We need a two-pole miniature circuit breaker, 40 A, curve C, for the distribution boards that electricians fit in workshops and flats. It protects a 400 V, 50 Hz cable against overload and short circuit and is switched and reset by hand. Plan on 500,000 a year. It sells by the box against a dozen others, so keep it cheap. We're a switchgear maker. The final line can only lay parts in from one side (bench work beforehand is fine), and there's no money for separate left and right tool sets.

It clips on a 35 x 7.5 mm EN 60715 rail with 1 mm lips and comes off with a screwdriver. It takes two 17.5 mm modules, under 100 mm high, under 85 mm deep with the handle, under 250 g. The front pokes through a panel window 46 mm high, centred on the rail, with the panel 44 mm in front of it. Each terminal takes cable up to 25 mm² (about 6.6 mm across) and a 4 x 1.5 mm comb busbar pin, tightened from the front with a PZ2 or flat driver to 2.5 Nm. A 12 mm finger must not reach anything live.

It has to hold 45 A for an hour but trip at 58 A within the hour, ignore a 200 A surge and trip at once at 400 A, and clear 10 kA (IEC 60898-1). A fault in one pole must open both, even if someone holds the handle on. Off means at least 5 mm of air between contacts, and the handle mustn't reach off if a contact has welded. Switching on should take under 25 N, a 90 N shove mustn't snap the handle, and I want 4,000 operations. Boards run from -20 to 50 °C and are packed tight, so keep the heat under 10 W at full load.

# The design

**What the brief comes down to**

The peak of 400 V is 566 V, so the arc voltage of the two poles in series must exceed that to force a 10 kA fault down. The releases have two jobs far apart: a slow decision between 45 and 58 A, and an instant one between 200 and 400 A. All this shares 17.5 mm per pole with terminals for 6.6 mm cable.

**Two equal poles in one riveted stack**

1. Each pole is a complete breaker in its own base and cover, 17.5 mm wide. A single 35 mm housing would still need an insulating wall down the middle, and parts would go in from both sides of it. Equal poles need one tool set, and each is filled from one side. Two 1.25 mm walls lie between the poles.
2. The case is 88 mm high, with a terminal at each end, the switch behind the handle and the chute near the rail. The 45 mm nose leaves 0.5 mm above and below in the window. The shoulders stop 43.5 mm in front of the rail, 0.5 mm behind the panel: at 44 mm they would touch it, and any error could keep it from closing.
3. Six 2 mm steel rivets go through all four shells. They run in plastic bosses whose 4.5 mm spigots cross the seam, so no live part sees a rivet through the joint. Where live parts lie near the seam, the rims also overlap.

**Breaking 10 kA**

4. One long arc in air gives roughly 2 V per mm, so 566 V would need about 280 mm. Instead each pole has 11 steel splitter plates at 1.9 mm pitch. They make 12 short arcs of about 30 V: 360 V a pole, 720 V for both. One pole alone also exceeds the 325 V peak of a 230 V circuit.
5. The fixed contact's horn and a copper runner lead the arc up into the chute. Steatite plates, 1.5 mm thick, shield the shells beside the contacts. A wall keeps the gas off the thermal release and leads it to five vents at the upper rear, away from the operator.

**Two releases, because one cannot do both jobs**

6. A single coil loses. Pull goes with current squared, so at 58 A it has (58/400)² = 2% of its pull at 400 A, far too little to move a latch. Overload therefore gets a bimetal and short circuit gets a coil.
7. The bimetal is 0.8 x 12 mm and carries the current itself. About 26.5 mm of it is heated: 40² x 0.4 x 0.0265 / 9.6 = 1.8 W. A calibration screw bends its bracket and is reached through the upper busbar entry after riveting, so each pole is set when finished.
8. The coil has 4.5 turns of 2.5 mm wire. Its plunger spring holds 0.93 N/mm x 3.3 mm = 3.1 N. The estimated pull is 2.2 N at 200 A and 6.8 N at 400 A. The striker first frees the latch, then knocks the contact arm open without waiting for the mechanism.

**A knee that folds under a held handle**

9. A handle coupled rigidly to the contact would hold a fault closed. Here link and latch form a knee between toggle and contact carrier. The latch's peg rests on the trip lever with about a quarter of the link's load. When the lever moves, the knee folds and the contacts open whatever the handle does.
10. The tie bar cannot trip the second pole, because a held handle does not move. A plastic coupler between the trip levers does it. The freed latch's peg runs down a ramp and throws its lever about 10°. Play in the coupler takes 4°, which leaves 6° for the neighbour, and its latch needs 3.5°. The play lets a release free only its own latch. As all shells have the coupler's opening, two side blanks close it on the outer faces.
11. The contact spring is 0.7 mm wire at 7.9 N/mm. Closed, it is compressed about 3.2 mm, so 25 N. Its lever about the arm's pivot is 5.8 mm against 28 mm to the contact, which gives about 5 N there. The arm then stands about 0.7 mm off the carrier pin, which is the reserve for contact wear.
12. The link also pulls on the latch, so a welded contact holds the handle back from off.

**One screw for cable and comb**

13. A separate clamp for the comb pin would mean eight screws. Instead the screw pushes a plate against the cable in front of the copper strap, and the reaction draws a cage forward against the pin behind it. The openings are 6.8 mm and 1.8 mm.
14. At 2.5 Nm an M5 screw gives about 2.5 / (0.2 x 0.005) = 2,500 N. Shear at the 4.0 mm thread root is about 200 MPa, close to what cold-headed C10C steel bears, so the screw is to be tested, and needs a stronger steel if it yields. The cage is folded double at the front for 4 mm of thread.
15. A 7 mm collar keeps the 8 mm screw head captive and more than 3 mm behind the face. Shrouds narrow the cable openings to 8.6 mm.

**Holding the rail**

16. A fixed hook takes the upper lip and a sprung slider the lower one. The slider's wedge draws the foot tight. It reaches 3.2 mm and can be levered back 3.6 mm; its spring gives 7 N at rest and 16 N pulled back.

**Making it at 500,000 a year**

- Shells, shrouds and side blanks are moulded in flame-retardant PA6-GF30, opening across the width or thickness. Vents and driver holes lie on the seam and need no side cores; the side blank's hooks do. Walls are 1.25 to 1.4 mm, which also saves mass.
- The toggle and rail slider are the same nylon in black. Latch, levers, carrier, striker and coupler are moulded PBT-GF30, and the coil tube is sawn from PBT tube.
- Straps, runner, contacts, yoke, cage, bimetal and splitter plates are stamped, each from one thickness. The chute cheeks are punched fibre.
- Rivets, terminal screws, cores and plungers are cold headed. Coil, link and springs are formed from wire. The tie bar is sawn aluminium section.
- Contact tips are pressed and fired silver-tin oxide.
- Bought: pivot and latch pins, knurled carrier pins and M2.5 calibration screws.

**Order of assembly**

1. On the bench, join coil, yoke, fixed contact and bimetal bracket. Fit core, tube, spring and plunger, and press the striker in from below. Add the bimetal and upper terminal. Grease the arm's nose, put carrier, arm, latch and contact spring together with the lower terminal and its runner, and weld in the braids.
2. Stake the splitter plates into their cheeks. Turn a side blank into the left pole's empty base, whose outer face lies underneath on the line.
3. Into the base go pins, one steatite plate, lower terminal with runner and switch, releases, chute, trip lever, toggle, link, second steatite plate and shrouds. One pole also gets the rail slider. Close with the cover.
4. Lay the coupler between the poles, add the second pole and rivet.
5. Crimp on the tie bar, turn in the other side blank, calibrate and test.

**Check against the brief**

The model still lacks one change called for below: terminals deeper behind narrower openings.

- Width 35 mm (two modules of 17.5 mm), height 88 mm (under 100 mm), depth about 77 mm with the handle at mid-swing (under 85 mm): met.
- Mass about 220 g (under 250 g): met.
- Rail and panel window: met at nominal size (recess 35.4 mm, nose 45 mm, shoulders 0.5 mm behind the panel). If the moulded case takes 0.2 mm of that gap, 0.3 mm is left for rail and panel. Whether boards keep within this is still to be measured, and there is little more to gain, as the bimetal's toe lies close behind the wall. Removal by screwdriver: met, as the slider draws back 3.6 mm and its catch reaches 3.2 mm.
- 25 mm² cable and comb pin: met at nominal size, with only 0.2 mm to spare on the cable and 0.3 mm on the pin. The tolerances of collar, screw, plate and strap in the cable's gap are still to be added up. PZ2 or flat driver: met (Z2 cross and 1.2 mm slot behind a 7 mm bore). 2.5 Nm: not shown; the bending of the 2 mm cage under 2,500 N is to be worked out, then the whole terminal tested.
- Finger: missed. A round 12 mm tip stops about 0.7 mm short of the strap, but the slimmer tip of a jointed test finger goes deeper. Before release the terminals must sit deeper behind narrower openings, so that this finger stays clear of live metal in a case still under 100 mm high. To be worked out are how far it enters an opening that still passes a 6.6 mm cable, and how the comb pin then still reaches its clamp. The result is to be tested.
- 5 mm of air: met, 5.5 mm at the closest place.
- 45/58 A and 200/400 A: to be tested. Only the overload release can be adjusted.
- 10 kA: to be tested.
- Both poles open with the handle held: to be tested. The angles allow it, but friction on the dry catch is a guess. How much of it would stop the peg on its ramp must be calculated.
- Welded contact: the handle should stop about 34° short of off; to be tested.
- Switching force: about 13 N estimated, to be tested.
- 90 N shove: to be tested on axle and stops; the handle's 2 mm neck sees about 38 MPa.
- 4,000 operations: to be tested, and the main risk. The contact spring works at 900 MPa or more, near its limit, and relies on the grease on the arm's nose. The contact braid bends tighter than is usual for flexible conductor. Before release the spring's fatigue strength and the braid's bending strain must be worked out; if they fall short, the spring must be redrawn for less stress or the braid made longer.
- -20 to 50 °C: to be tested, since the bimetal also feels the air temperature. How far this shifts the 45 and 58 A limits has to be calculated; IEC 60898-1 sets them at 30 °C.
- 10 W: about 9 W estimated, to be measured.
- One-sided line: met. The left side blank would have to come from the far side, so it goes into its base on the bench. On the line only the tool that rolls the rivet tails works from there, and it lays nothing in. One tool set for both poles: met.
- Cost and 500,000 a year: not costed; piece prices, mould cavities and line times are still open and needed before release.

design.py (build123d, millimetres) builds the pieces and their assembly, and ends with product, the parts list, where each made piece names the folder of its shop programs. Its other words: bodies: what moves as one, the first standing still; joins: how the copies of a body hold; joints: a tree, each at 0 in the pose drawn; stops: copies that meet at the end of a range; loops: pins that close a linkage; followers: pushed along until they touch; springs: their two ends; order: each copy with the way it comes from, and how far; show: about six seconds of the product at work; stands: false if it is held, hung or bolted down; mounted: what a wall, door or bench holds; limbs: a latch, tab or flap that bends as part of its piece; yearly: how many are made in a year; spec: the ratings, loads, sizes and flows of such a product; tools: tool points with their payload; harnesses: wires and cables with their ends, holds and runs, cut to length; tolerances: datums, sizes and fits that matter, by piece. Part 1 of 2:

FILE: design.py
"""Two-pole miniature circuit breaker, curve C, 40 A, for a 35 mm rail. 

The pieces of a pole are sketched as seen from its right side: X runs back to the rail face (0),
Y up from the foot, Z across from the pole's middle. Levers have their origin on their pivot."""
from functools import cache
from math import cos, dist, radians, sin, sqrt

from build123d import *


def polar(centre, r, angle):
    return centre[0] + r * cos(radians(angle)), centre[1] + r * sin(radians(angle))


# Case
PITCH, HEIGHT, NOSE = 17.5, 88, 45
MID = HEIGHT / 2
POLES = (-PITCH / 2, PITCH / 2)
SIDE, WALL, RIB, DRAFT, PLAY = 1.25, 1.4, 1.2, 0.6, 0.1
OUTSIDE = -PITCH / 2
FLOOR = OUTSIDE + SIDE
SHOULDER, BROW, SLANT, FRONT = -43.5, -42.5, 14, -58  # the panel is at -44
NOSE_LOW, NOSE_TOP = MID - NOSE / 2, MID + NOSE / 2
RECESS, LIP_SLOT, HOOK, BACK = 35.4, 1.2, 2, 5.5  # hat rail EN 60715, 35 x 7.5
RAIL_LOW, RAIL_TOP = MID - RECESS / 2, MID + RECESS / 2
CHANNEL = -7  # floor of the rail slider's channel
CASE = [(BROW, 0), (CHANNEL, 0), (CHANNEL, 17), (-1, 17), (-1, RAIL_LOW), (0, RAIL_LOW), (0, RAIL_TOP),
        (LIP_SLOT, RAIL_TOP), (2.2, RAIL_TOP - HOOK), (BACK, RAIL_TOP - HOOK), (2.5, HEIGHT), (BROW, HEIGHT),
        (SHOULDER, HEIGHT - SLANT), (SHOULDER, NOSE_TOP), (FRONT + 1, NOSE_TOP), (FRONT, MID), (FRONT, 28.6),
        (FRONT + 0.5, 28.1), (FRONT + 1, NOSE_LOW), (SHOULDER, NOSE_LOW), (SHOULDER, SLANT)]
ROOM = [(BROW, 0), (CHANNEL, 0), (CHANNEL, 17), (-1, 17), (-1, 27), (0, 28), (0, RAIL_TOP), (5.3, RAIL_TOP),
        (2.5, HEIGHT), (BROW, HEIGHT), (SHOULDER, HEIGHT - SLANT), (SHOULDER, NOSE_TOP), (FRONT + 1, NOSE_TOP),
        (FRONT, MID), (FRONT, 32), (FRONT + 1, NOSE_LOW), (SHOULDER, NOSE_LOW), (SHOULDER, SLANT)]
FIN = [(CHANNEL, 0), (7, 0), (7, 8), (2.5, 11.5), (2.5, RAIL_LOW), (CHANNEL, RAIL_LOW)]
RIVETS = [(-40.5, 72.7), (0.5, 68.5), (-49.5, 60), (-8, 37.5), (-22, 15.6), (-40.5, 17)]
RIVET_D, RIVET_HOLE, RIVET_HEAD, RIVET_SINK = 2, 2.4, 4.6, 0.7
RIVET_BORE, RIVET_ROLL, RIVET_TAIL = 1.5, 3.6, 1.55
BOSS, SPIGOT_D, SPIGOT = 5.7, 3.9, 4.5
LAP, LAP_ZONES = 5, [(-60, -41, 20.2, 36), (-60, -41, 63.2, 69.5), (-3, 0.5, 30, 65)]
PEG_HOLES, JIG_HOLE = [(-54.5, 60), (-6.5, 20.6)], (-11, 14.8)
BLANK_D, BLANK_T, BLANK_TIGHT, BLANK_FLAT, BLANK_FLAT_AT = 11.4, 1, 0.09, 5.1, 150
PORT, PORT_AT, BAYONET, BAYONET_TURN = (3.2, 5.4, -1.7, 1.7), 105, (3.6, 4.6, 0.6, 1.55, 2.6), 18
VENTS, VENT_PITCH, MARKS = 85.6, 2.2, [((-27.5, 43.5), 4), ((-50, 35.5), 2.5)]
DUCT = ([(-26.7, 59.4), (-6.4, 59.4), (-6.4, 75.3)], 1.8, 0, 0.5)  # the exhaust's wall

# Terminals
TERMINALS = (MID - 35.5, MID + 35.5)
DRIVER_HOLE, STRAP_AT, MOUTH, ENTRY = 7.6, -14.5, (-39.5, -12.8), 8.6
COLLAR, COLLAR_BORE = -39.45, 7
SCREW_D, SCREW_PITCH, SCREW_L, SCREW_HEAD, SCREW_HEAD_H, PIP, NECK = 5, 0.8, 13.1, 8, 3, 2.6, 4.1
CROSS, CROSS_CORE, DRIVE_SLOT = (5, 1, 2.6), (3.6, 2.4), (1.2, 1.4)  # ISO 4757 Z2, with a slot for blades to 1.2 x 6.5
CABLE_GAP, COMB_GAP, PLATE, PLATE_T = 6.8, 1.8, (ENTRY - 0.3, 8), 1.2
RUN_IN = (2.2, 6.5)  # the lower and the upper screws, from fully open
CAGE_T, CAGE_W, CAGE_TRAVEL = 2, 8, 1.5

# Bent strips: centre line, thickness, width, inside radius
STRIP_W = 7
STRAP = ([(STRAP_AT, 3.2), (STRAP_AT, 19.25), (-23.5, 19.25)], 1.5, 8, 1.2)
CAGE_SIDE, CAGE_BACK = (ENTRY + CAGE_T) / 2, (STRAP[1] + CAGE_T) / 2 + COMB_GAP
CAGE = ([(3.4, -10.25), (-CAGE_SIDE, -10.25), (-CAGE_SIDE, CAGE_BACK), (CAGE_SIDE, CAGE_BACK), (CAGE_SIDE, -12.45),
         (-5, -12.45)], CAGE_T, CAGE_W, 1)
RUNNER = ([(-23.5, 20.5), (-16, 20.5), (-11.3, 40.9), (-2.5, 42.6), (-2.5, 56)], 1, STRIP_W, 1)
FIXED = ([(-31.8, 35.6), (-20, 35.6), (-20, 40.7), (-26.45, 42.7), (-26.45, 54.5)], 1.5, STRIP_W, 1.2)
YOKE = ([(-38.2, 40.6), (-27.8, 40.6), (-27.8, 57.9), (-35, 57.9)], 1.2, STRIP_W, 0.8)
BRACKET = ([(-30.8, 62.8), (-22.5, 62.8), (-11, 64.8), (-7.6, 64.8)], 2, STRIP_W, 2)
BIMETAL_KNEE, BIMETAL_TOE, BIMETAL_RAMP = (-38.1, 66.2), 3.4, 30
BIMETAL = ([(BRACKET[0][-1][0], BIMETAL_KNEE[1]), BIMETAL_KNEE, polar(BIMETAL_KNEE, BIMETAL_TOE, 180 + BIMETAL_RAMP)], 0.8, 12, 1)

# Handle
AXLE, CHEEK_R, DRUM_R, DRUM_W, SWING = (-57.5, MID), 6.8, 5.8, 9, 86
STALK, GRIP_AT, GRIP_R, GRIP_W, GROOVE_AT, FLAG_W = 4.2, 9.7, 1.7, 15.6, 8.5, 6.4
BAR_L, BAR_T, BAR_DENTS = 32, 0.85, (-12.5, 7.5)

# Switch mechanism
PIN_D, PIN_L, RUN, FIT = 2, 14, 0.15, 0.1
CARRIER_PIN_L, CARRIER_PIN_Z, LATCH_PIN_L, LATCH_PIN_Z = 10, -7.8, 8, -4.4
KNURL_D, KNURL_Z, KNURL_TEETH = 2.1, (0.3, 3.1), 12
PIVOT, ELBOW, ELBOW_ON, TRIP, PEG = (-43, 35.4), (-53.2, 32.4), (-51.2, 28.6), (-49.5, 47.5), (-41.6, 36.4)
CRANK_R, CRANK_OFF, OVERRUN, LINK_D, LINK_BEND, LINK_Z, LINK_LEGS = 4.5, 12, 5, 1.2, 1.5, 5.7, (9.5, 3.6)
CRANK, KNEE = polar(AXLE, CRANK_R, CRANK_OFF), (-51.5, 36.9)
LINK_L = dist(CRANK, KNEE)
PEG_D, PEG_FLAT, PEG_FLAT_AT, TAIL_D, TAIL_BEVEL = 2, 0.2, 198, 3, 0.6
LATCHED, FOLDED = 5.3, 32.5  # the latch's turn on the carrier with the handle up: contacts closed, and tripped
CATCH_R, CATCH_EDGE, CATCH_RAMP = 15.1, -52, [(18, -51.8), (22.4, -62.2)]  # radius and angle about the trip lever's axis
ARM_T, CARRIER_Z, LATCH_Z, TAIL_Z, LEVER_Z, PAD_Z = 2, (-4.4, -1.15), (1.15, 4.8), (2.35, 3.7), (3.9, 5.3), 6.5
JOURNAL, TRIP_TURN, PADS, PAD_D, DOG_R, DOG_D, DOG_PLAY = 4, 11, [(-34, 37.2), (-39.2, 63)], 2.6, 4.3, 1.6, 0.3
DOG_AT, BAYONET_Z = PORT_AT + TRIP_TURN / 2, OUTSIDE + BLANK_T + PAD_Z - RUN
SPRING_AT, SPRING_SEAT, RESET_AT = (-46, 23.35), 32, (-44.2, 40.3, 2.3)
SWIVEL_D, SWIVEL_RELIEF, ARM_HUMP = 4, 33.7, 35.8
WIRE, WIRE_R, WIRE_TURNS, WIRE_PITCH, WIRE_LEGS, WIRE_Z = 0.4, 2.4, 7, 0.42, (8.5, 3.4), -6.2

# Releases and arc chute
COIL_AT, COIL_WIRE, COIL_R, COIL_TURNS, COIL_PITCH = (-35, 43), 2.5, 5, 4.5, 2.7
LEAD_RUN, LEAD_BEND, LEAD_TAPER, LEAD_FLAT = 4.1, 2.7, 3, (4.9, 1, 2.8)
CORE_AT, CORE_L, CORE_FLANGE, CORE_FLOOR, CORE_SPIGOT = (COIL_AT[0], 41.2), 6.5, 0.8, 1.1, 3.6
TUBE_D, TUBE_BORE, PLUNGER_D, PLUNGER_L, STROKE, YOKE_EYE = 7, 6, 5.8, 8.7, 3.1, 10.6
PLUNGER_TOP = CORE_AT[1] + CORE_L + STROKE + PLUNGER_L
TUBE_L = PLUNGER_TOP - CORE_AT[1] - CORE_FLANGE - PLAY
STRIKER_D, STRIKER_GRIP, FLANGE, HAMMER = 1.8, 3.5, (5.6, 1), (2.2, 4)
FRAME, FRAME_AT, FRAME_RIBS = (17.8, 13, 1.5), (-16.6, 60.3), 15.6
ADJUSTER = (STRAP_AT + (STRAP[1] + COMB_GAP) / 2, FRAME_AT[1] + FRAME[2])
ADJUSTER_THREAD, ADJUSTER_L, KEYWAY, KEYHOLE = (2.5, 0.45), 4, 1.8, 2.8
TIP, TIP_AT = (4, 1, 4), (-24, 34.35)
SPLITTERS, SPLITTER_PITCH, SPLITTER, TAB, STAKE, CHUTE_AT = 11, 1.9, (12, 12, 0.8), (1, 6), (0.35, 7), (-14.35, 50)
LINER = [(-26.5, 23), (-10, 23), (-10, 31), (-11.6, 34), (-11.6, 42.4), (-26.5, 42.4)]
LINER_T, LINER_PEGS = 1.5, [(-23, 38.7), (-12, 26)]
LINER_Z = STRIP_W / 2 + PLAY + LINER_T
SLIDER_AT, SLIDER_TRAVEL, CATCH_REACH, WEDGE, PRY_SLOT = (-4, 5), 3.6, 3.2, (0.4, 2.2), (6, 4.5, 6.5)

# Coil springs: wire, outside, active coils, free and fitted length
CONTACT_SPRING = (0.7, 4.4, 6, 10.4, SPRING_SEAT - SPRING_AT[1])  # 5 N at the contact
PLUNGER_SPRING = (0.35, 2.8, 11, 11.8, CORE_L - CORE_FLOOR + STROKE)  # its 3.1 N hold the plunger to 6 In
RESET_SPRING = (0.25, 2.8, 10, 9, 7)
SLIDER_SPRING = (0.6, 5, 6, 12.5, 9.8)

CUT = Mode.SUBTRACT
UP = (Align.CENTER, Align.CENTER, Align.MIN)


def rise(sketch, start, end, mode=Mode.ADD, draft=DRAFT):
    """Extrudes a sketch from one level of Z to another, narrowing by the draft."""
    root = Plane((0, 0, start), z_dir=(0, 0, end - start))
    prisms = extrude(Pos(0, 0, start) * sketch, abs(end - start), root.z_dir, mode=Mode.PRIVATE).solids()
    add([s.draft(s.faces().filter_by(Plane.XY, reverse=True), root, draft) if draft else s for s in prisms], mode=mode)


def discs(d, *centres):
    with BuildSketch() as s:
        with Locations(*centres):
            Circle(d / 2)
    return s.sketch


def boxes(*spans):
    """Rectangles, each as (x from, x to, y from, y to)."""
    with BuildSketch() as s:
        for x0, x1, y0, y1 in spans:
            with Locations(((x0 + x1) / 2, (y0 + y1) / 2)):
                Rectangle(x1 - x0, y1 - y0)
    return s.sketch


def outline(points, radius=0):
    with BuildSketch() as s:
        Polygon(*points, align=None)
        if radius:
            fillet(s.vertices(), radius)
    return s.sketch


def both_ends(*spans):
    """Rectangles at the lower terminal, and their mirror images at the upper one."""
    return [*spans, *[(x0, x1, HEIGHT - y1, HEIGHT - y0) for x0, x1, y0, y1 in spans]]


def opposed(sketch, centre=(0, 0), angle=0):
    """Two copies of a sketch, half a turn apart about a centre."""
    with BuildSketch() as s:
        with Locations(centre), PolarLocations(0, 2, angle):
            add(sketch)
    return s.sketch


def corners(sketch, *points):
    return [sketch.vertices().sort_by_distance((*p, 0))[0] for p in points]


def about(pivot, part):
    with BuildPart() as p:
        with Locations(-Vector(pivot)):
            add(part)
    return p.part


def band(form, play=0):
    """The edge view of a bent strip."""
    path, t, _, r = form
    with BuildSketch() as s:
        with BuildLine():
            FilletPolyline(*path, radius=r + t / 2)
        trace(line_width=t + 2 * play)
    return s.sketch


def strip(form):
    with BuildPart() as p:
        extrude(band(form), form[2] / 2, both=True)
    return p.part


def turned(profile):
    with BuildPart() as p:
        with BuildSketch(Plane.XZ):
            Polygon(*profile, align=None)
        revolve(axis=Axis.Z)
    return p.part


def sleeve(outside, bore, length):
    return turned([(bore / 2, 0), (outside / 2, 0), (outside / 2, length), (bore / 2, length)])


def coil_spring(wire, outside, coils, free, fitted):
    return sleeve(outside, outside - 2 * wire, fitted)


def inset(points, depth):
    """Moves the sides of a polygon inward; its points run anticlockwise."""
    moved = []
    for a, b, c in zip(points[-1:] + points[:-1], points, points[1:] + points[:1]):
        (mx, my), (nx, ny) = [((p[1] - q[1]) / dist(p, q), (q[0] - p[0]) / dist(p, q)) for p, q in ((a, b), (b, c))]
        reach = depth / (1 + mx * nx + my * ny)
        moved.append((b[0] + reach * (mx + nx), b[1] + reach * (my + ny)))
    return moved


def case_outline():
    with BuildSketch() as s:
        Polygon(*CASE, align=None)
        add(discs(2 * CHEEK_R, AXLE))
        fillet(corners(s, (FRONT, MID + CHEEK_R), (FRONT, MID - CHEEK_R)), 3)
        fillet(corners(s, (BROW, HEIGHT), (2.5, HEIGHT), (FRONT + 1, NOSE_LOW)), 1.2)
        fillet(corners(s, (BROW, 0), (FRONT + 1, NOSE_TOP), (BACK, RAIL_TOP - HOOK)), 0.6)
    return s.sketch


def lap(outer, inner):
    """A band inside the rim, where live parts lie near the seam: the halves overlap there"""
    rim = [*CASE[:7], (BACK, RAIL_TOP), *CASE[10:]]  # without the rail hook
    with BuildSketch() as s:
        for depth, mode in ((outer, Mode.ADD), (inner, CUT)):
            add(outline(inset(rim, depth)), mode=mode)
        add(boxes(*LAP_ZONES), mode=Mode.INTERSECT)
        add(boxes((CHANNEL - inner, CHANNEL - outer, 1.8, 15.5)))  # behind the lower cage
    return s.sketch


def shell_side():
    """The flat side, with the fin that guides the rail slider."""
    with BuildSketch() as side:
        add(case_outline())
        Polygon(*FIN, align=None)
        fillet(corners(side, *FIN[1:4]), 1)
    with BuildSketch() as guide:
        add(side.sketch)
        add(boxes((LIP_SLOT + 0.2, 8, 0, RAIL_LOW), (-2.2, -1, 0, 17.5)), mode=Mode.INTERSECT)
        add(boxes((2.2, 3.8, 0.8, 4), (4.6, 6.2, 0.8, 4)), mode=CUT)
        Polygon((2.2, 4.8), (6.2, 4.8), (6.2, 7.4), (2.2, 10.4), align=None, mode=CUT)
    with BuildSketch() as panels:
        add(boxes((-34.5, -28, 10, 22.5), (-56, -45, 24, 39.5)))
        fillet(panels.vertices(), 1.2)
    with BuildPart() as p:
        rise(side.sketch, FLOOR, OUTSIDE, draft=3)
        rise(guide.sketch, FLOOR, -6.2, draft=0)
        rise(boxes((-6.4, -4, 6, 14), (MOUTH[0], -27.5, -1, 1.4), (-24.5, -21.5, -1, 2),
                   (MOUTH[0], -37.5, 86.5, 89), (MOUTH[0], -17, 87.2, 89)), OUTSIDE, FLOOR, CUT, 0)
        rise(discs(1.4, (AXLE[0] - 4.7, MID)), OUTSIDE, FLOOR, CUT, 0)  # for a seal or lock-off clip
        rise(boxes((-40.5, -27.5, -1, 3.2), (-9.5, CHANNEL, -1, 1), (-70, FRONT - 0.8, 30, 58))
             + discs(1.2, (-2.7, MID)), OUTSIDE, OUTSIDE + 0.4, CUT, 0)
        rise(panels.sketch, OUTSIDE, OUTSIDE + 0.15, CUT, 0)
        for at, d in MARKS:  # shallow round fields
            rise(discs(d, at), OUTSIDE, OUTSIDE + 0.25, CUT, 0)
    return p.part


def shell_wall():
    """The rim, with the handle's window, the terminal mouths and the driver holes."""
    with BuildSketch() as room:
        Polygon(*inset(ROOM, WALL), align=None)
        add(discs(2 * (CHEEK_R - RIB), AXLE))
    with BuildSketch() as window:
        apex = (STALK / 2 / sin(radians(SWING / 2)), 0)
        # The handle may overrun OFF, so that it always draws the latch to its stop
        with Locations(AXLE), Locations(Rot(0, 0, 0), Rot(0, 0, OVERRUN)):
            Polygon(apex, polar(apex, 16, 180 - SWING / 2), polar(apex, 16, 180 + SWING / 2), align=None)
        add(discs(2 * DRUM_R + 0.4, AXLE))
    with BuildPart() as p:
        rise(case_outline(), FLOOR, 0)  # the seam runs in the pole's middle all round
        rise(room.sketch, 0, FLOOR, CUT)
        rise(window.sketch, 0, -DRUM_W / 2 - 0.2, CUT)
        rise(boxes(*both_ends((*MOUTH, -1, 2))), 0, FLOOR, CUT)
        rise(boxes(*both_ends((MOUTH[1] - 1, CHANNEL - 2, -1, 2))), 0, -ENTRY / 2, CUT)
        # A collar keeps the opened screw's head out of a finger's reach
        rise(boxes(*both_ends((BROW, COLLAR, 4, 13))), FLOOR, 0)
        with Locations(*[(BROW, z) for z in TERMINALS]):
            Cylinder(DRIVER_HOLE / 2, 4, rotation=(0, 90, 0), mode=CUT)
            Cylinder(COLLAR_BORE / 2, 8, rotation=(0, 90, 0), mode=CUT)
    return p.part


def shell_ribs():
    """Partitions, guides, and ribs that are notched for the conductors"""
    x, seat, back = SPRING_AT[0], CONTACT_SPRING[1] / 2 + 0.2, STRAP_AT + CAGE_BACK + CAGE_T / 2 + PLAY
    (length, width, t), (middle, bed) = FRAME, FRAME_AT
    with BuildPart() as p:
        # Terminal chambers, the slider spring's ledge and the contact spring's cradle
        rise(boxes(*both_ends((BROW, CHANNEL, 12.7, 13.9), (back, CHANNEL - 0.8, WALL, 13.9)), (-26.7, -25.5, 54.6, 59),
                   (CHANNEL - 0.5, -1, SLIDER_AT[1] - WALL, SLIDER_AT[1]), (x - seat - 0.9, x - seat, NOSE_LOW + 1, 24.4),
                   (x + seat, SHOULDER + 2.8, NOSE_LOW + 1, 24.4), (-43, SHOULDER + 2.8, 18, NOSE_LOW + WALL)), FLOOR, 0)
        # The exhaust is walled off from the thermal release all the way to the vents
        rise(band(DUCT), FLOOR, 0)
        # A ledge keeps a busbar pin from the gap behind the cage
        rise(boxes(*both_ends((back - CAGE_T, back + 1, 3.1, 4.3))), FLOOR, 0)
        # Guides of the cages, the contact arm and its spring; pocket of the arc chute
        rise(boxes(*both_ends((-41.8, back + 1, 3.1, 4.3))), FLOOR, -4.8)
        rise(boxes(*both_ends((-30, back + 1, 7.9, 9.1))), FLOOR, -ENTRY / 2 - CAGE_T - 0.2)
        rise(boxes((-30.6, -29.4, 24.5, 30)), FLOOR, -ARM_T / 2 - 0.3)
        rise(boxes((x - 0.6, x + 0.6, NOSE_LOW + 1, 26.5)), FLOOR, -seat)
        rise(boxes((-24, -5, 56.1, 57.1), (-24, -12, 42.9, 43.9)), FLOOR, -6)
        rise(boxes(*both_ends((STRAP_AT - 2, STRAP_AT + 2, 3.25, 4.3), (-22.6, -21.4, 13.5, 20.9)), (-22.6, -21.4, 20.5, 22.2),
                   (-31.8, -30.8, 33.8, 37.6), (-29.3, -25.9, 48.4, 49.6), (-3.1, -1, 50, 51.2)), FLOOR, -2.7)
        for form in (STRAP, RUNNER, FIXED, YOKE):
            rise(band(form, PLAY), 0, -form[2] / 2 - PLAY, CUT)
        rise(band(STRAP, PLAY).mirror(Plane.XZ.offset(-MID)), 0, -STRAP[2] / 2 - PLAY, CUT)
        # The bimetal's frame wedges without play into two tapering slots
        ends = (middle - FRAME_RIBS / 2, middle + FRAME_RIBS / 2)
        rise(boxes(*[(end - 0.7, end + 0.7, bed - 1, bed + t + WALL) for end in ends]), FLOOR, -4)
        rise(boxes((middle - length / 2, middle + length / 2, bed, bed + t)), -4, -width / 2 - PLAY, CUT)
        # A key reaches the calibration screw of the closed pole through the upper busbar entry
        rise(boxes((ADJUSTER[0] - KEYWAY / 2, ADJUSTER[0] + KEYWAY / 2, 73, 76)), 0, -KEYWAY / 2, CUT)
    return p.part


@cache
def shell():
    """What base and cover have in common, lying on its outer side."""
    parts = [shell_side(), shell_wall(), shell_ribs()]
    with BuildPart() as p:
        add(parts)
        rise(discs(BOSS, *RIVETS) + discs(5.4, *PEG_HOLES) + boxes((-13.1, -8, 12.7, 17)), FLOOR, 0)
        rise(discs(3, *LINER_PEGS), FLOOR, -LINER_Z)
        # Accessory opening with the trip lever's bearing, and the pocket for an accessory's catch
        rise(discs(BLANK_D + 2, TRIP) + boxes((-2.2, 2.6, 77.8, 82.2)), FLOOR, -PAD_Z)
        rise(discs(BLANK_D, TRIP) + boxes((-1.2, 1.2, 78.8, 81.2)), OUTSIDE, OUTSIDE + BLANK_T, CUT, 0)
        rise(discs(RIVET_HEAD + 0.4, *RIVETS) + discs(4.2, *PEG_HOLES), OUTSIDE, OUTSIDE + RIVET_SINK, CUT, 0)
        rise(discs(RIVET_HOLE, *RIVETS), OUTSIDE, FLOOR, CUT, 0)
        rise(discs(2.2, JIG_HOLE) + discs(2.8, *PEG_HOLES) + discs(JOURNAL + 0.2, TRIP), OUTSIDE, 0, CUT, 0)
        rise(opposed(boxes(PORT), TRIP, PORT_AT), OUTSIDE, 0, CUT, 0)  # for the coupler or the blank
    return p.part


def axle_boss(top):
    rise(discs(4, AXLE), FLOOR, top)
    rise(discs(PIN_D + PLAY, AXLE), top, -PIN_L / 2 - PLAY, CUT, 0)
    rise(discs(1.4, AXLE), OUTSIDE, 0, CUT, 0)


def duct_lap(play):
    """The gas side of the exhaust's wall, on which the halves overlap"""
    (left, y), _, (x, top) = DUCT[0]
    half = DUCT[1] / 2 + play
    return boxes((left - play, x + half, y - half, y + play / 4), (x - play / 4, x + half, y - half, top + play))


def pin_skid(top):
    """Carrier and latch run between two of these, which keep them on their pins"""
    with BuildSketch() as s:
        SlotCenterPoint((Vector(ELBOW) + Vector(ELBOW_ON)) / 2, ELBOW, RIB)
    rise(s.sketch, FLOOR, top)


def vents(*rows):
    rise(boxes(*[(1, 5, VENTS - VENT_PITCH * k - 0.6, VENTS - VENT_PITCH * k + 0.6) for k in rows]), 0, -1.6, CUT)


def make_base():
    x, y, z = RESET_AT
    with BuildPart() as p:
        add(shell())
        vents(0, 1, 2)
        axle_boss(-3.1)
        rise(discs(5, PIVOT), FLOOR, CARRIER_Z[0] - PLAY)
        rise(discs(PIN_D, PIVOT), 0, CARRIER_PIN_Z, CUT, 0)
        rise(discs(1.8, *LINER_PEGS), -LINER_Z, LINER_Z - 0.2)  # both arc side plates go over these
        # Spigots locate the cover and sleeve the rivets across the seam
        rise(discs(SPIGOT_D, *RIVETS), 0, SPIGOT)
        rise(discs(RIVET_HOLE, *RIVETS), FLOOR, SPIGOT, CUT)
        rise(lap(0.82, 1.9), FLOOR, LAP)
        rise(duct_lap(0), FLOOR, LAP / 2)
        pin_skid(LATCH_PIN_Z - RUN)
        # The stops of latch and carrier, and the seats of two springs
        rise(outline([(x - 2.7, 36.05), (x - 1.55, 36.45), (x - 1.55, y), (x - 2.7, y)]), FLOOR, LEVER_Z[0] - 0.3)
        rise(boxes((-49.8, -47.8, 36, 37.6)), FLOOR, CARRIER_Z[1] - 0.2)
        rise(discs(1.6, (AXLE[0] + WIRE_R + WIRE / 2 + 0.8, MID + 7.8)), FLOOR, -5, draft=0)
        rise(boxes((x - 2.7, x + 2.7, y - RIB, y), (x - 2.7, x - 1.55, y - RIB, y + 1.2),
                   (x + 1.55, x + 2.7, y - RIB, y + 1.2)), FLOOR, LEVER_Z[0] - 0.3)
        rise(boxes((x - 0.55, x + 0.55, y - 0.5, y + 5)), FLOOR, z - 1.5)
        rise(boxes((-38, -32.5, PLUNGER_TOP - 0.05, PLUNGER_TOP + RIB)), FLOOR, 1.2)  # the plunger's stop
    return p.part


def make_cover():
    with BuildPart() as p:
        add(shell())
        vents(0.5, 1.5)
        axle_boss(-DRUM_W / 2 - 0.2)
        pin_skid(-LATCH_Z[1] - PLAY)
        # Level with the accessory pad, a rib keeps the link in its holes over the whole stroke
        rise(boxes((ELBOW[0], ELBOW[0] + RIB, 31.3, 42.5)), FLOOR, -PAD_Z)
        rise(boxes((-47.8, -46.3, 55.5, 60)), FLOOR, -LEVER_Z[0])  # the trip lever's stop
        rise(discs(SPIGOT_D + RUN, *RIVETS), 0, -SPIGOT - 0.3, CUT)
        rise(discs(RIVET_HOLE, *RIVETS), FLOOR, 0, CUT)
        rise(lap(0.8, 2), 0, -LAP - 0.3, CUT)
        rise(duct_lap(PLAY), 0, -LAP / 2 - 0.3, CUT)
        mirror(about=Plane.XY, mode=Mode.REPLACE)
    return p.part


def make_terminal_shroud():
    """Lies flat: X across the pole, Y back to the rail face."""
    w, e = -FLOOR - 0.15, ENTRY / 2
    with BuildSketch() as keyhole:
        Polygon((0, -31), (1.5, -31), (1.5, -25.5), (e, -23.5), (e, -17), (3, STRAP_AT - 0.7), (3, STRAP_AT + 0.7),
                (e, STRAP_AT + 0.7), (e, -10), (0, -10), align=None)
        mirror(about=Plane.YZ)
    with BuildPart() as p:
        rise(boxes((-w, w, MOUTH[0] - 1.3, MOUTH[1] + 1.3)), 0, 1.5)
        rise(boxes((-w, w, MOUTH[0] + 2, MOUTH[1] - 0.15)), 1.5, 2.3)
        rise(keyhole.sketch, 0, 2.3, CUT, 0)
    return p.part


def make_side_blank():
    inner, outer, heel, leg, toe = BAYONET
    with BuildPart() as p:
        Cylinder((BLANK_D + BLANK_TIGHT) / 2, BLANK_T, align=UP)
        chamfer(p.edges().filter_by(GeomType.CIRCLE), 0.2)
        split(bisect_by=Plane.YZ.offset(BLANK_FLAT), keep=Keep.BOTTOM)  # for a blade
        # Bayonet hooks hold it; the tight rim only keeps it from turning
        for end, top in ((leg, 0), (toe, BAYONET_Z)):
            rise(opposed(boxes((inner, outer, heel, end)), angle=PORT_AT - BLANK_FLAT_AT), top, BAYONET_Z - 0.8, draft=0)
    return p.part


def rivet_profile(tail_set=True):
    """The tail is hollow, and is rolled over at a third of the load that the shank bears"""
    r, bore, head, grip = RIVET_D / 2, RIVET_BORE / 2, RIVET_HEAD / 2, PITCH - RIVET_SINK
    top = [(r, grip), (head, grip), (head, grip + 0.4), (head - 0.3, PITCH), (0.9, PITCH), (0.7, PITCH - 0.2), (0, PITCH - 0.2)]
    rolled = [(bore, bore - r - grip), (RIVET_ROLL / 2, bore - r - grip), (RIVET_ROLL / 2, -grip), (r, -grip)]
    straight = [(bore, -grip - RIVET_TAIL), (r, -grip - RIVET_TAIL)]
    return [(0, 1 - grip), (bore, 1 - grip), *(rolled if tail_set else straight), *top]


def make_rivet():
    return turned(rivet_profile())


def make_toggle():
    """The handle points along -X."""
    off = -SWING / 2
    with BuildSketch() as drum:
        Circle(DRUM_R)
        add(boxes((-GROOVE_AT + 0.6, 0, -STALK / 2, STALK / 2)))
    with BuildSketch() as grip:
        add(discs(2 * GRIP_R, (-GRIP_AT, 0)))
        add(boxes((-GRIP_AT, -GROOVE_AT, -GRIP_R, GRIP_R), (-GROOVE_AT, -CHEEK_R - 0.2, -STALK / 2, STALK / 2)))
        with Locations((-GROOVE_AT, 2), (-GROOVE_AT, -2)):
            Rectangle(1.2, 2, mode=CUT)
    with BuildSketch() as coring:
        Circle(DRUM_R - RIB)
        Circle(2.1, mode=CUT)
        Polygon((0, 0), polar((0, 0), 12, off - 50), polar((0, 0), 12, off + 50), align=None, mode=CUT)
    with BuildSketch() as spring_pocket:
        Circle(DRUM_R - RIB)
        with Locations(polar((0, 0), WIRE_R + WIRE / 2 + 5, off)):
            Rectangle(10, 10, rotation=off, mode=CUT)
    with BuildSketch() as flag:
        Polygon((0, 0), polar((0, 0), 8, 92), polar((0, 0), 8, 126), align=None)
        Circle(DRUM_R - 0.15, mode=CUT)
    with BuildPart() as p:
        for way in (1, -1):
            rise(drum.sketch, 0, way * DRUM_W / 2)
            rise(grip.sketch, 0, way * GRIP_W / 2)
            rise(coring.sketch, way * DRUM_W / 2, way * 0.8, CUT)
        rise(spring_pocket.sketch, -DRUM_W / 2, -3, CUT, 0)
        rise(flag.sketch, -FLAG_W / 2, FLAG_W / 2, CUT, 0)
        rise(discs(PIN_D + FIT, (0, 0)) + discs(LINK_D + FIT, polar((0, 0), CRANK_R, CRANK_OFF + off)), -5, 5, CUT, 0)
    return p.part


def tie_bar_section():
    inner, outer = GRIP_R + PLAY, GRIP_R + BAR_T
    with BuildSketch() as s:
        add(discs(2 * outer, (-GRIP_AT, 0)) + boxes((-GRIP_AT, 0, -outer, outer)))
        add(discs(2 * inner, (-GRIP_AT, 0)) + boxes((-GRIP_AT, 0, -inner, inner), (-GROOVE_AT + 0.45, 1, -3, 3)), mode=CUT)
        add(boxes((-GROOVE_AT - 0.45, -GROOVE_AT + 0.45, -outer, -inner + 0.6)))
    return s.sketch


def make_tie_bar(dents=BAR_DENTS):
    span = (-GROOVE_AT - 0.55, -GROOVE_AT + 0.45)
    with BuildPart() as p:
        extrude(tie_bar_section(), BAR_L / 2, both=True)
        for z in dents:
            rise(boxes((*span, GRIP_R + BAR_T - 0.6, 3)), z - 2, z + 2, CUT, 0)
            rise(boxes((*span, GRIP_R - 0.7, GRIP_R + PLAY)), z - 2, z + 2, draft=0)
    return p.part


# Switch mechanism: link and latch form a knee between toggle and carrier, which the trip lever keeps from folding
def make_toggle_spring():
    height = WIRE_TURNS * WIRE_PITCH
    with BuildPart() as p:
        with Locations((0, 0, -WIRE / 2)):
            add(sleeve(2 * WIRE_R + WIRE, 2 * WIRE_R - WIRE, height + WIRE))
        for z, way, length in ((0, 1, WIRE_LEGS[0]), (height, -1, WIRE_LEGS[1])):
            with BuildSketch(Plane((WIRE_R, 0, z), z_dir=(0, way, 0))):
                Circle(WIRE / 2 - 0.01)
            extrude(amount=length)
    return p.part


def make_link():
    with BuildPart() as p:
        with BuildLine():
            FilletPolyline((0, 0, -LINK_LEGS[0]), (0, 0, 0), (LINK_L, 0, 0), (LINK_L, 0, -LINK_LEGS[1]), radius=LINK_BEND)
        with BuildSketch(Plane.XY.offset(-LINK_LEGS[0])):
            Circle(LINK_D / 2)
        sweep()
    return p.part


def make_contact_carrier():
    with BuildSketch() as s:
        Polygon((-54, 34.4), (-52, 30.8), (-49, SWIVEL_RELIEF), (PIVOT[0], 33.2), (PIVOT[0], 36), (-50.6, 36), align=None)
        add(discs(4.6, PIVOT, ELBOW))
    with BuildPart() as p:
        rise(s.sketch, *CARRIER_Z[::-1])
        rise(discs(PIN_D + FIT, PIVOT) + discs(PIN_D, ELBOW), *CARRIER_Z, CUT, 0)
    return about(PIVOT, p.part)


def make_latch():
    """The peg on its tail bears a quarter of the link's load. Blind holes insulate the link from the live pin.

    The link also pulls on it, so that a welded contact keeps the handle from OFF.
    """
    with BuildSketch() as knee:
        SlotCenterPoint((Vector(ELBOW) + Vector(KNEE)) / 2, KNEE, 3)
        add(discs(4.4, ELBOW))
    with BuildSketch() as tail:
        SlotCenterPoint((Vector(ELBOW) + Vector(PEG)) / 2, PEG, TAIL_D)
    with BuildSketch() as peg:
        add(discs(PEG_D, PEG))
        with Locations(polar(PEG, PEG_FLAT + PEG_D / 2, PEG_FLAT_AT)):
            Rectangle(PEG_D, 2 * PEG_D, rotation=PEG_FLAT_AT, mode=CUT)
    with BuildPart() as p:
        for end in LATCH_Z:
            rise(knee.sketch, TAIL_Z[0] + TAIL_BEVEL, end)
        # A bevel leads the tail past the contact spring and the carrier pin's end
        for end, draft in zip(TAIL_Z, (45, 0)):
            rise(tail.sketch, TAIL_Z[0] + TAIL_BEVEL, end, draft=draft)
        rise(peg.sketch, TAIL_Z[1], LEVER_Z[1], draft=0)
        rise(discs(PIN_D + FIT, ELBOW), 0, LATCH_PIN_Z + LATCH_PIN_L + 0.2, CUT, 0)
        rise(discs(LINK_D + FIT, KNEE), LINK_Z, LINK_Z - LINK_LEGS[1] - PLAY, CUT, 0)
        with Locations((*KNEE, LATCH_Z[1] - 0.3)):
            Cone((LINK_D + FIT) / 2, 0.9, 0.6, mode=CUT)  # room for the link's bend
    return about(ELBOW, p.part)


def make_contact_arm():
    """Its spring holds it under the carrier pin; once the contacts touch, it lifts off and the spring presses them.

    The spring's end swivels on a round, greased nose, so that the arm's turn does not bend it.
    """
    under_pin, x, bore = PIVOT[1] - PIN_D / 2, SPRING_AT[0], CONTACT_SPRING[1] - 2 * CONTACT_SPRING[0]
    swivel = (x, SPRING_SEAT + sqrt(SWIVEL_D**2 + ARM_T**2 - bore**2) / 2)
    with BuildSketch() as s:
        add(outline([(-54.8, SWIVEL_RELIEF), (-51.5, ARM_HUMP), (-47.6, ARM_HUMP), (-44.6, under_pin), (-41, under_pin),
                     (-35, 30.2), (-27.6, 27.5), (-25.3, 28.3), (-23.2, 27.3), (-18.6, 25), (-18.6, 23.2), (-26, 23.2),
                     (-33, 25.2), (-42.3, 29.4), (-43, SPRING_SEAT), (x, SPRING_SEAT), (x, SWIVEL_RELIEF)], 0.8))
        add(discs(5.2, ELBOW))
        add(discs(SWIVEL_D, swivel) - boxes((x - SWIVEL_D, x + SWIVEL_D, under_pin, ARM_HUMP)))
        fillet(corners(s, (-51, SWIVEL_RELIEF), (x - SWIVEL_D / 2, SWIVEL_RELIEF)), 0.5)
        add(discs(PIN_D + FIT, ELBOW), mode=CUT)
    with BuildPart() as p:
        extrude(s.sketch, ARM_T / 2, both=True)
    return about(ELBOW, p.part)


def make_trip_lever():
    """The striker pushes its lower pad, the bimetal its upper one, and its catch slides from under the latch's peg.

    The peg then runs down a ramp, which throws the lever fully over and so trips the other pole.
    """
    x, seat = RESET_AT[0], RESET_AT[1] + RESET_SPRING[4]
    hook = [(6, -80), (12, -68), (CATCH_RAMP[-1][0], -65.5), *CATCH_RAMP[::-1], (CATCH_R, CATCH_EDGE),
            (CATCH_R, CATCH_EDGE - 3), (CATCH_R, CATCH_EDGE - 7), (11, CATCH_EDGE - 7)]
    cup = boxes((TRIP[0], x + 2.4, seat, seat + 1.5), (x - 3, x - 1.6, seat - 0.8, seat), (x + 1.6, x + 2.4, seat - 0.8, seat))
    with BuildSketch() as s:
        Polygon(*[polar(TRIP, *point) for point in hook], (-41.5, 39.5), (-37.5, 39), (-34.8, 36.4), (-33.3, 38.2),
                (-36.5, 41.3), (-40, 41.3), (-42.5, 43), (-42.5, 49), (-43.5, 51), (-43.5, 57), (-41.2, 60.5),
                (-38.7, 61.9), (-40, 63.9), (-46.3, 58), (-46.3, 55), (-50, 52), (-50, 45), align=None)
        add(discs(PAD_D, *PADS))
        add(cup)
    with BuildPart() as p:
        rise(s.sketch, *LEVER_Z, draft=0)
        rise(discs(PAD_D, *PADS), LEVER_Z[0], 1.4)
        rise(cup, LEVER_Z[0], 1, draft=0)
        for way in (1, -1):
            rise(discs(JOURNAL + 0.9, TRIP), LEVER_Z[0], way * (PAD_Z - RUN))
            rise(discs(JOURNAL, TRIP), way * (PAD_Z - RUN), way * 7.6, draft=0)
            rise(opposed(discs(2 * DOG_D + 0.3, (DOG_R, 0)) + boxes((1, DOG_R, -1, 1)), TRIP, DOG_AT), LEVER_Z[0], way * 5.3)
            rise(discs(2.2, TRIP), way * 7.6, LEVER_Z[0], CUT)
            rise(opposed(discs(DOG_D + DOG_PLAY, (DOG_R, 0)), TRIP, DOG_AT), way * 5.3, LEVER_Z[0], CUT)  # for the coupler
    return about(TRIP, p.part)


def make_trip_coupler():
    """Two dogs reach into each pole's trip lever; the disc shuts one pole off from the other.

    Their 4 degrees of play let a release free its own latch alone; the ramp's 10 leave 6 for the other, which needs 3.5.
    """
    with BuildPart() as p:
        Cylinder(BLANK_D / 2 - RUN, 1.6)
        split(bisect_by=Plane.ZX.offset(BLANK_FLAT), keep=Keep.BOTTOM)  # a flat for the gate
        with PolarLocations(DOG_R, 2):
            Cylinder(DOG_D / 2, 10.5)
        chamfer(p.edges().group_by(Axis.Z)[0] + p.edges().group_by(Axis.Z)[-1], 0.3)
    return p.part


# Releases, current path and arc chute
def make_yoke():
    (path, t, _, _), x = YOKE, COIL_AT[0]
    with BuildPart() as p:
        add(strip(YOKE))
        with Locations(Location((x, path[-1][1], 0), (90, 0, 0))):
            Cylinder(YOKE_EYE / 2, t)
            Cylinder((TUBE_D + PLAY) / 2, t, mode=CUT)
        with Locations(Location((x, path[0][1], 0), (90, 0, 0))):
            Cylinder((CORE_SPIGOT + PLAY) / 2, t, mode=CUT)
    return p.part


def make_coil():
    """Wound about Z; both leads leave toward +X, turn outward and across, and end in a flat that laps on its strip."""
    width, t, length = LEAD_FLAT
    with BuildPart() as p:
        with BuildLine() as path:
            turns = Helix(COIL_PITCH, COIL_TURNS * COIL_PITCH, COIL_R, lefthand=True, mode=Mode.PRIVATE).rotate(Axis.Z, -90)
            add(turns)
            ends = []
            for end, way in ((0, -1), (1, 1)):
                knee = turns @ end + (LEAD_RUN, 0, 0)
                Spline(turns @ end, knee, tangents=((turns % end) * way, (1, 0, 0)))
                out = TangentArc(knee, knee + (LEAD_BEND, 0, way * LEAD_BEND), tangent=(1, 0, 0))
                across = TangentArc(out @ 1, out @ 1 + (0, -way * LEAD_BEND, way * LEAD_BEND), tangent=(0, 0, way))
                ends.append(Plane(across @ 1, x_dir=(1, 0, 0), z_dir=(0, -way, 0)))
        wire = path.wire()
        with BuildSketch(Plane(wire @ 0, z_dir=wire % 0)):
            Circle(COIL_WIRE / 2)
        sweep(path=wire)
        for end in ends:
            with BuildSketch(end):
                Circle(COIL_WIRE / 2 - 0.01)
            with BuildSketch(end.offset(LEAD_TAPER)) as flat, Locations((0, (COIL_WIRE - t) / 2)):
                Rectangle(width, t)
            loft()
            extrude(flat.sketch, length)
    return p.part


def core_profile():
    r, spigot, bore, pocket = TUBE_BORE / 2 - 0.05, CORE_SPIGOT / 2, STRIKER_D / 2 + PLAY, PLUNGER_SPRING[1] / 2 + PLAY
    return [(bore, -YOKE[1]), (spigot, -YOKE[1]), (spigot, 0), (TUBE_D / 2 - PLAY, 0), (TUBE_D / 2 - PLAY, CORE_FLANGE),
            (r, CORE_FLANGE), (r, CORE_L), (pocket, CORE_L), (pocket, CORE_FLOOR), (bore, CORE_FLOOR)]


def make_core():
    return turned(core_profile())


def plunger_profile():
    r, hole = PLUNGER_D / 2, STRIKER_D / 2 - 0.03
    return [(0, STRIKER_GRIP), (hole, STRIKER_GRIP), (hole, 0), (r, 0), (r, PLUNGER_L - 0.4), (r - 0.4, PLUNGER_L), (0, PLUNGER_L)]


def make_plunger():
    return turned(plunger_profile())


def make_striker():
    """Its flange turns the trip lever; half way through the stroke its hammer knocks the contact arm open."""
    r, flange, hammer, top = STRIKER_D / 2, FLANGE[0] / 2, HAMMER[0] / 2, -STROKE - CORE_L - YOKE[1] - PLAY
    low = top - FLANGE[1]
    return turned([(0, low - HAMMER[1]), (hammer, low - HAMMER[1]), (hammer, low), (flange, low), (flange, top), (r, top),
                   (r, STRIKER_GRIP - 0.3), (r - 0.3, STRIKER_GRIP), (0, STRIKER_GRIP)])


def make_coil_tube():
    return sleeve(TUBE_D, TUBE_BORE, TUBE_L)


def make_fixed_contact():
    return strip(FIXED)


def make_contact_tip():
    with BuildPart() as p:
        Box(*TIP)
    return p.part


def make_bimetal_frame():
    with BuildPart() as p:
        with BuildSketch():
            RectangleRounded(*FRAME[:2], 0.8)
        extrude(amount=FRAME[2])
    return p.part


def make_bimetal_bracket():
    """Brazed on the frame at its front. The calibration screw stands on that frame and bends the rear end up."""
    with BuildPart() as p:
        add(strip(BRACKET))
        with Locations(Location((*ADJUSTER, 0), (90, 0, 0))):
            Hole(ADJUSTER_THREAD[0] / 2)
    return p.part


def make_bimetal():
    """Its toe is bent down, so that it pushes the trip lever's pad nearly the way that this moves."""
    with BuildPart() as p:
        add(strip(BIMETAL))
        with Locations(Location((*ADJUSTER, 0), (90, 0, 0))):
            Hole(KEYHOLE / 2)
    return p.part


def make_arc_runner():
    return strip(RUNNER)


def make_splitter_plate(staked=True):
    w, h, t = SPLITTER
    end = STAKE if staked else (STAKE[0] * STAKE[1] / TAB[1], TAB[1])
    with BuildPart() as p:
        with BuildSketch() as s:
            RectangleRounded(w, h, 0.5)
            Rectangle(w + 2 * TAB[0], TAB[1])
            with GridLocations(w + 2 * TAB[0] + end[0], 0, 2, 1):
                Rectangle(*end)
            Polygon((-4, -h / 2), (4, -h / 2), (0, 1), align=None, mode=CUT)
            fillet(corners(s, (0, 1)), 0.8)
        extrude(amount=t / 2, both=True)
    return p.part


def make_chute_cheek():
    with BuildPart() as p:
        with BuildSketch():
            RectangleRounded(SPLITTERS * SPLITTER_PITCH + 1.2, SPLITTER[1], 0.5)
            with GridLocations(SPLITTER_PITCH, 0, SPLITTERS, 1):
                Rectangle(SPLITTER[2] + RUN, TAB[1] + 0.25, mode=CUT)
        extrude(amount=TAB[0] / 2, both=True)
    return p.part


def make_arc_side_plate():
    with BuildPart() as p:
        extrude(outline(LINER, 1) - discs(2, *LINER_PEGS), LINER_T / 2, both=True)
    return p.part


# Terminal: the plate clamps a cable before the strap, and the cage a busbar pin behind it
def make_terminal_strap():
    return strip(STRAP)


def make_clamp_cage():
    with BuildPart() as p:
        add(strip(CAGE))
        Cylinder(SCREW_D / 2, 15, rotation=(90, 0, 0), align=UP, mode=CUT)  # M5, through both layers
    return p.part


def screw_profile(shank=SCREW_D, waist=NECK, tip_set=True):
    r, neck, pip, head, top = shank / 2, waist / 2, PIP / 2, SCREW_HEAD / 2, SCREW_L + SCREW_HEAD_H
    tip = [(0, -PLATE_T), (pip + 0.6, -PLATE_T), (pip, 0.6 - PLATE_T)] if tip_set else [(0, -PLATE_T - 0.3), (pip, -PLATE_T - 0.3)]
    cone = [(CROSS_CORE[0] / 2, top), (CROSS_CORE[1] / 2, top - CROSS[2] + 0.3), (0, top - CROSS[2] - 0.3)]
    return tip + [(pip, 0), (r, 0), (r, SCREW_L - 1), (neck, SCREW_L - 0.9), (neck, SCREW_L), (head, SCREW_L),
                  (head, top - 0.3), (head - 0.3, top)] + cone


def screw_recess():
    long, wide = CROSS[0] / 2, CROSS[1] / 2
    return boxes((-long, long, -wide, wide), (-wide, wide, -long, long))


def make_terminal_screw(tip_set=True):
    top, (wide, deep) = SCREW_L + SCREW_HEAD_H, DRIVE_SLOT
    with BuildPart() as p:
        add(turned(screw_profile(tip_set=tip_set)))
        rise(screw_recess(), top, top - CROSS[2], CUT, 0)
        rise(boxes((-SCREW_HEAD, SCREW_HEAD, -wide / 2, wide / 2)), top, top - deep, CUT, 0)
    return p.part


def make_pressure_plate():
    with BuildPart() as p:
        with BuildSketch():
            RectangleRounded(*PLATE, 0.8)
        extrude(amount=PLATE_T)
        with Locations((0, 0, PLATE_T)):
            CounterSinkHole(PIP / 2 + PLAY, PIP / 2 + 0.7, counter_sink_angle=90)
    return p.part


def make_rail_slider():
    """Lies flat: X across the pole, Y up, Z back from the rail face."""
    seat, tip, (wide, sill, lintel) = SLIDER_AT[1] + SLIDER_SPRING[4], RAIL_LOW + CATCH_REACH, PRY_SLOT
    ribs = boxes(*[(x - 1.1, x + 1.1, 17, tip + 1) for x in (-4.9, 0, 4.9)])
    with BuildPart() as p:
        for end in (BACK, 0):
            rise(ribs, LIP_SLOT, end)
        # The spring drives a wedge behind the rail's lip, which draws the foot tight both ways
        with BuildSketch(Plane.YZ):
            Polygon((17.5, LIP_SLOT), (RAIL_LOW, WEDGE[0]), (RAIL_LOW + WEDGE[1], LIP_SLOT), (tip, LIP_SLOT), (tip, 1.9),
                    (RAIL_LOW - 0.2, BACK), (RAIL_LOW - 1.5, BACK), align=None)
        extrude(amount=8, both=True, mode=Mode.INTERSECT)
        rise(boxes((-7.3, 7.3, 0, RAIL_LOW)), LIP_SLOT, -0.8, draft=0)
        rise(boxes((-6, -3.8, 0, 20), (3.8, 6, 0, 20)), LIP_SLOT, 2.4)
        # Stirrup: a blade slants in from the front, over the sill, and levers it down about the foot's rear edge
        rise(boxes((-6, 6, 0, lintel)), LIP_SLOT, BACK)
        rise(boxes((-wide / 2, wide / 2, -1, lintel + 1)), -0.8, BACK - 2.5, CUT)
        rise(boxes((-wide / 2, wide / 2, sill, lintel + 1)), -0.8, BACK, CUT)
        # Spring pocket; its legs end the travel on the ledge
        stop = SLIDER_AT[1] + SLIDER_TRAVEL
        rise(boxes((-4.3, 4.3, seat, seat + 2), (-4.3, -2.8, stop, seat), (2.8, 4.3, stop, seat)), -0.8, CHANNEL + 0.4)
    return p.part


def make_contact_spring():
    return coil_spring(*CONTACT_SPRING)


def make_plunger_spring():
    return coil_spring(*PLUNGER_SPRING)


def make_reset_spring():
    return coil_spring(*RESET_SPRING)


def make_slider_spring():
    return coil_spring(*SLIDER_SPRING)


def make_pin(length):
    with BuildPart() as p:
        Cylinder(PIN_D / 2, length, align=UP)
        chamfer(p.edges().filter_by(GeomType.CIRCLE), 0.2)
    return p.part


def make_carrier_pin():
    """A straight knurl at its foot bites into the base's moulded hole"""
    with BuildSketch() as teeth, PolarLocations(KNURL_D / 2 - 0.2, KNURL_TEETH):
        RegularPolygon(0.2, 4)
    with BuildPart() as p:
        add(make_pin(CARRIER_PIN_L))
        rise(teeth.sketch, *KNURL_Z, draft=0)
    return p.part


def make_calibration_screw():
    r = ADJUSTER_THREAD[0] / 2
    with BuildPart() as p:
        add(turned([(0, -ADJUSTER_L), (r - 0.35, -ADJUSTER_L), (r, 0.35 - ADJUSTER_L), (r, 0), (0, 0)]))
        with BuildSketch():
            RegularPolygon(0.75, 6, major_radius=False)
        extrude(amount=-2, mode=CUT)
    return p.part


if __name__ == "__main__":
    poles = [Plane.YZ.offset(x).location for x in POLES]
    upright = Rot(-90, 0, 0)
    off = Pos(AXLE) * Rot(0, 0, SWING / 2)
    link = Plane((*CRANK, LINK_Z), x_dir=Vector(KNEE) - Vector(CRANK), z_dir=(0, 0, 1)).location
    solenoid = Pos(CORE_AT) * upright
    cages = [Pos(x, STRAP_AT, z) for x in POLES for z in TERMINALS]
    tips = [cage * Pos(0, run - STRAP[1] / 2 - CABLE_GAP - PLATE_T) for cage, run in zip(cages, RUN_IN * 2)]
    shrouds = [Pos(x, 0, MID) * Rot(0, turn, 0) * Pos(0, 0, MID - 3) for x in POLES for turn in (180, 0)]
    trip_axis = Plane.YZ.location * Pos(TRIP)
    blanks = [trip_axis * Rot(0, 0, PORT_AT) * Rot(turn, 0, BLANK_FLAT_AT - PORT_AT) * Pos(0, 0, PITCH - BLANK_T)
              for turn in (180, 0)]
    splitters = [Pos(CHUTE_AT) * at * Rot(0, 90, 0) for at in GridLocations(SPLITTER_PITCH, 0, SPLITTERS, 1)]
    cheeks = [Pos(*CHUTE_AT, way * (SPLITTER[0] + TAB[0]) / 2) for way in (-1, 1)]
    liners = [Pos(0, 0, way * (STRIP_W / 2 + PLAY + LINER_T / 2)) for way in (-1, 1)]

    def at(places, piece):
        return [place * piece for place in places]

    def each(piece, *places):
        return [pole * place * piece for pole in poles for place in places or [Pos()]]

    assembly = Compound(children=[
        *each(make_base()),  # Base
        *each(make_cover()),  # Cover
        *at(shrouds, make_terminal_shroud()),  # Terminal shroud
        *at(blanks, make_side_blank()),  # Side blank
        *at([Plane.YZ.location * Pos(place) for place in RIVETS], make_rivet()),  # Rivet
        *each(make_toggle(), off),  # Toggle
        Plane.YZ.location * off * make_tie_bar(),  # Tie bar-1
        *each(make_toggle_spring(), Pos(*AXLE, WIRE_Z)),  # Toggle spring
        *each(make_pin(PIN_L), Pos(*AXLE, -PIN_L / 2)),  # Pivot pin
        *each(make_carrier_pin(), Pos(*PIVOT, CARRIER_PIN_Z)),  # Carrier pin
        *each(make_link(), link),  # Link
        *each(make_contact_carrier(), Pos(PIVOT)),  # Contact carrier
        *each(make_pin(LATCH_PIN_L), Pos(*ELBOW, LATCH_PIN_Z)),  # Latch pin
        *each(make_contact_arm(), Pos(ELBOW)),  # Contact arm
        *each(make_latch(), Pos(ELBOW)),  # Latch
        *each(make_contact_spring(), Pos(SPRING_AT) * upright),  # Contact spring
        *each(make_trip_lever(), Pos(TRIP)),  # Trip lever
        *each(make_reset_spring(), Pos(RESET_AT) * upright),  # Reset spring
        trip_axis * Rot(0, 0, DOG_AT) * make_trip_coupler(),  # Trip coupler-1
        *each(make_yoke()),  # Yoke
        *each(make_coil(), Pos(COIL_AT) * upright),  # Coil
        *each(make_core(), solenoid),  # Core
        *each(make_coil_tube(), solenoid * Pos(0, 0, CORE_FLANGE)),  # Coil tube
        *each(make_plunger_spring(), solenoid * Pos(0, 0, CORE_FLOOR)),  # Plunger spring
        *each(make_plunger(), solenoid * Pos(0, 0, CORE_L + STROKE)),  # Plunger
        *each(make_striker(), solenoid * Pos(0, 0, CORE_L + STROKE)),  # Striker
        *each(make_fixed_contact()),  # Fixed contact
        *each(make_contact_tip(), Pos(TIP_AT)),  # Contact tip
        *each(make_bimetal_frame(), Pos(FRAME_AT) * upright),  # Bimetal frame
        *each(make_bimetal_bracket()),  # Bimetal bracket
        *each(make_bimetal()),  # Bimetal
        *each(make_calibration_screw(), Pos(ADJUSTER) * upright * Pos(0, 0, ADJUSTER_L)),  # Calibration screw
        *each(make_arc_runner()),  # Arc runner
        *each(make_splitter_plate(), *splitters),  # Splitter plate
        *each(make_chute_cheek(), *cheeks),  # Chute cheek
        *each(make_arc_side_plate(), *liners),  # Arc side plate
        *each(make_terminal_strap(), Pos(), Pos(0, HEIGHT) * Rot(180, 0, 0)),  # Terminal strap
        *at(cages, make_clamp_cage()),  # Clamp cage
        *at([tip * Rot(90, 0, 0) for tip in tips], make_terminal_screw()),  # Terminal screw
        *at([tip * upright for tip in tips], make_pressure_plate()),  # Pressure plate
        Pos(POLES[1], 0, 0) * Rot(90, 180, 0) * make_rail_slider(),  # Rail slider-1
        poles[1] * Pos(SLIDER_AT) * upright * make_slider_spring(),  # Slider spring-1
    ])

GREY, BLACK = "#e4e4e2 plastic", "black plastic"
NYLON, PBT, COPPER, STEEL, IRON = "PA6-GF30 V0", "PBT-GF30 V0", "copper ETP", "steel DC01", "cold-heading steel C10C"
MADE = {
    (NYLON, GREY): ["Base", "Cover", "Terminal shroud", "Side blank"],
    (NYLON, BLACK): ["Toggle", "Rail slider"],
    (PBT, "white plastic"): ["Contact carrier", "Latch", "Trip lever", "Trip coupler", "Coil tube", "Striker"],
    ("vulcanised fibre", "#c98a5a plastic"): ["Chute cheek"],
    (COPPER, "copper"): ["Coil", "Fixed contact", "Bimetal bracket", "Arc runner"],
    (COPPER, "tin"): ["Terminal strap"],
    (COPPER, "silver"): ["Contact arm"],
    (STEEL, "copper"): ["Yoke"],
    (STEEL, "nickel"): ["Splitter plate"],
    (STEEL, "zinc steel"): ["Clamp cage"],
    ("structural steel S355", "zinc steel"): ["Pressure plate"],
    ("structural steel S355", "copper"): ["Bimetal frame"],
    (IRON, "zinc steel"): ["Rivet", "Core", "Plunger", "Terminal screw"],
    ("spring steel", "steel"): ["Link", "Toggle spring", "Contact spring", "Reset spring", "Plunger spring", "Slider spring"],
    ("aluminium 6063-T6", "black paint"): ["Tie bar"],
    ("bimetal strip steel", "steel"): ["Bimetal"],  # MnCuNi on Invar, with an interlayer for 0.4 ohm mm2/m
    ("silver contact AgSnO2", "silver"): ["Contact tip"],
    ("ceramic steatite", "#efe8cf ceramic"): ["Arc side plate"],
}
BOUGHT = {"Pivot pin": "ISO2338 2x14", "Latch pin": "ISO2338 2x8",
          "Carrier pin": "knurled pin 2 x 10, steel, straight knurl at one end",
          "Calibration screw": "ISO4026 M2.5x4"}  # set once and thread-locked, so it has no joint
X, Y, Z = [1, 0, 0], [0, 1, 0], [0, 0, 1]
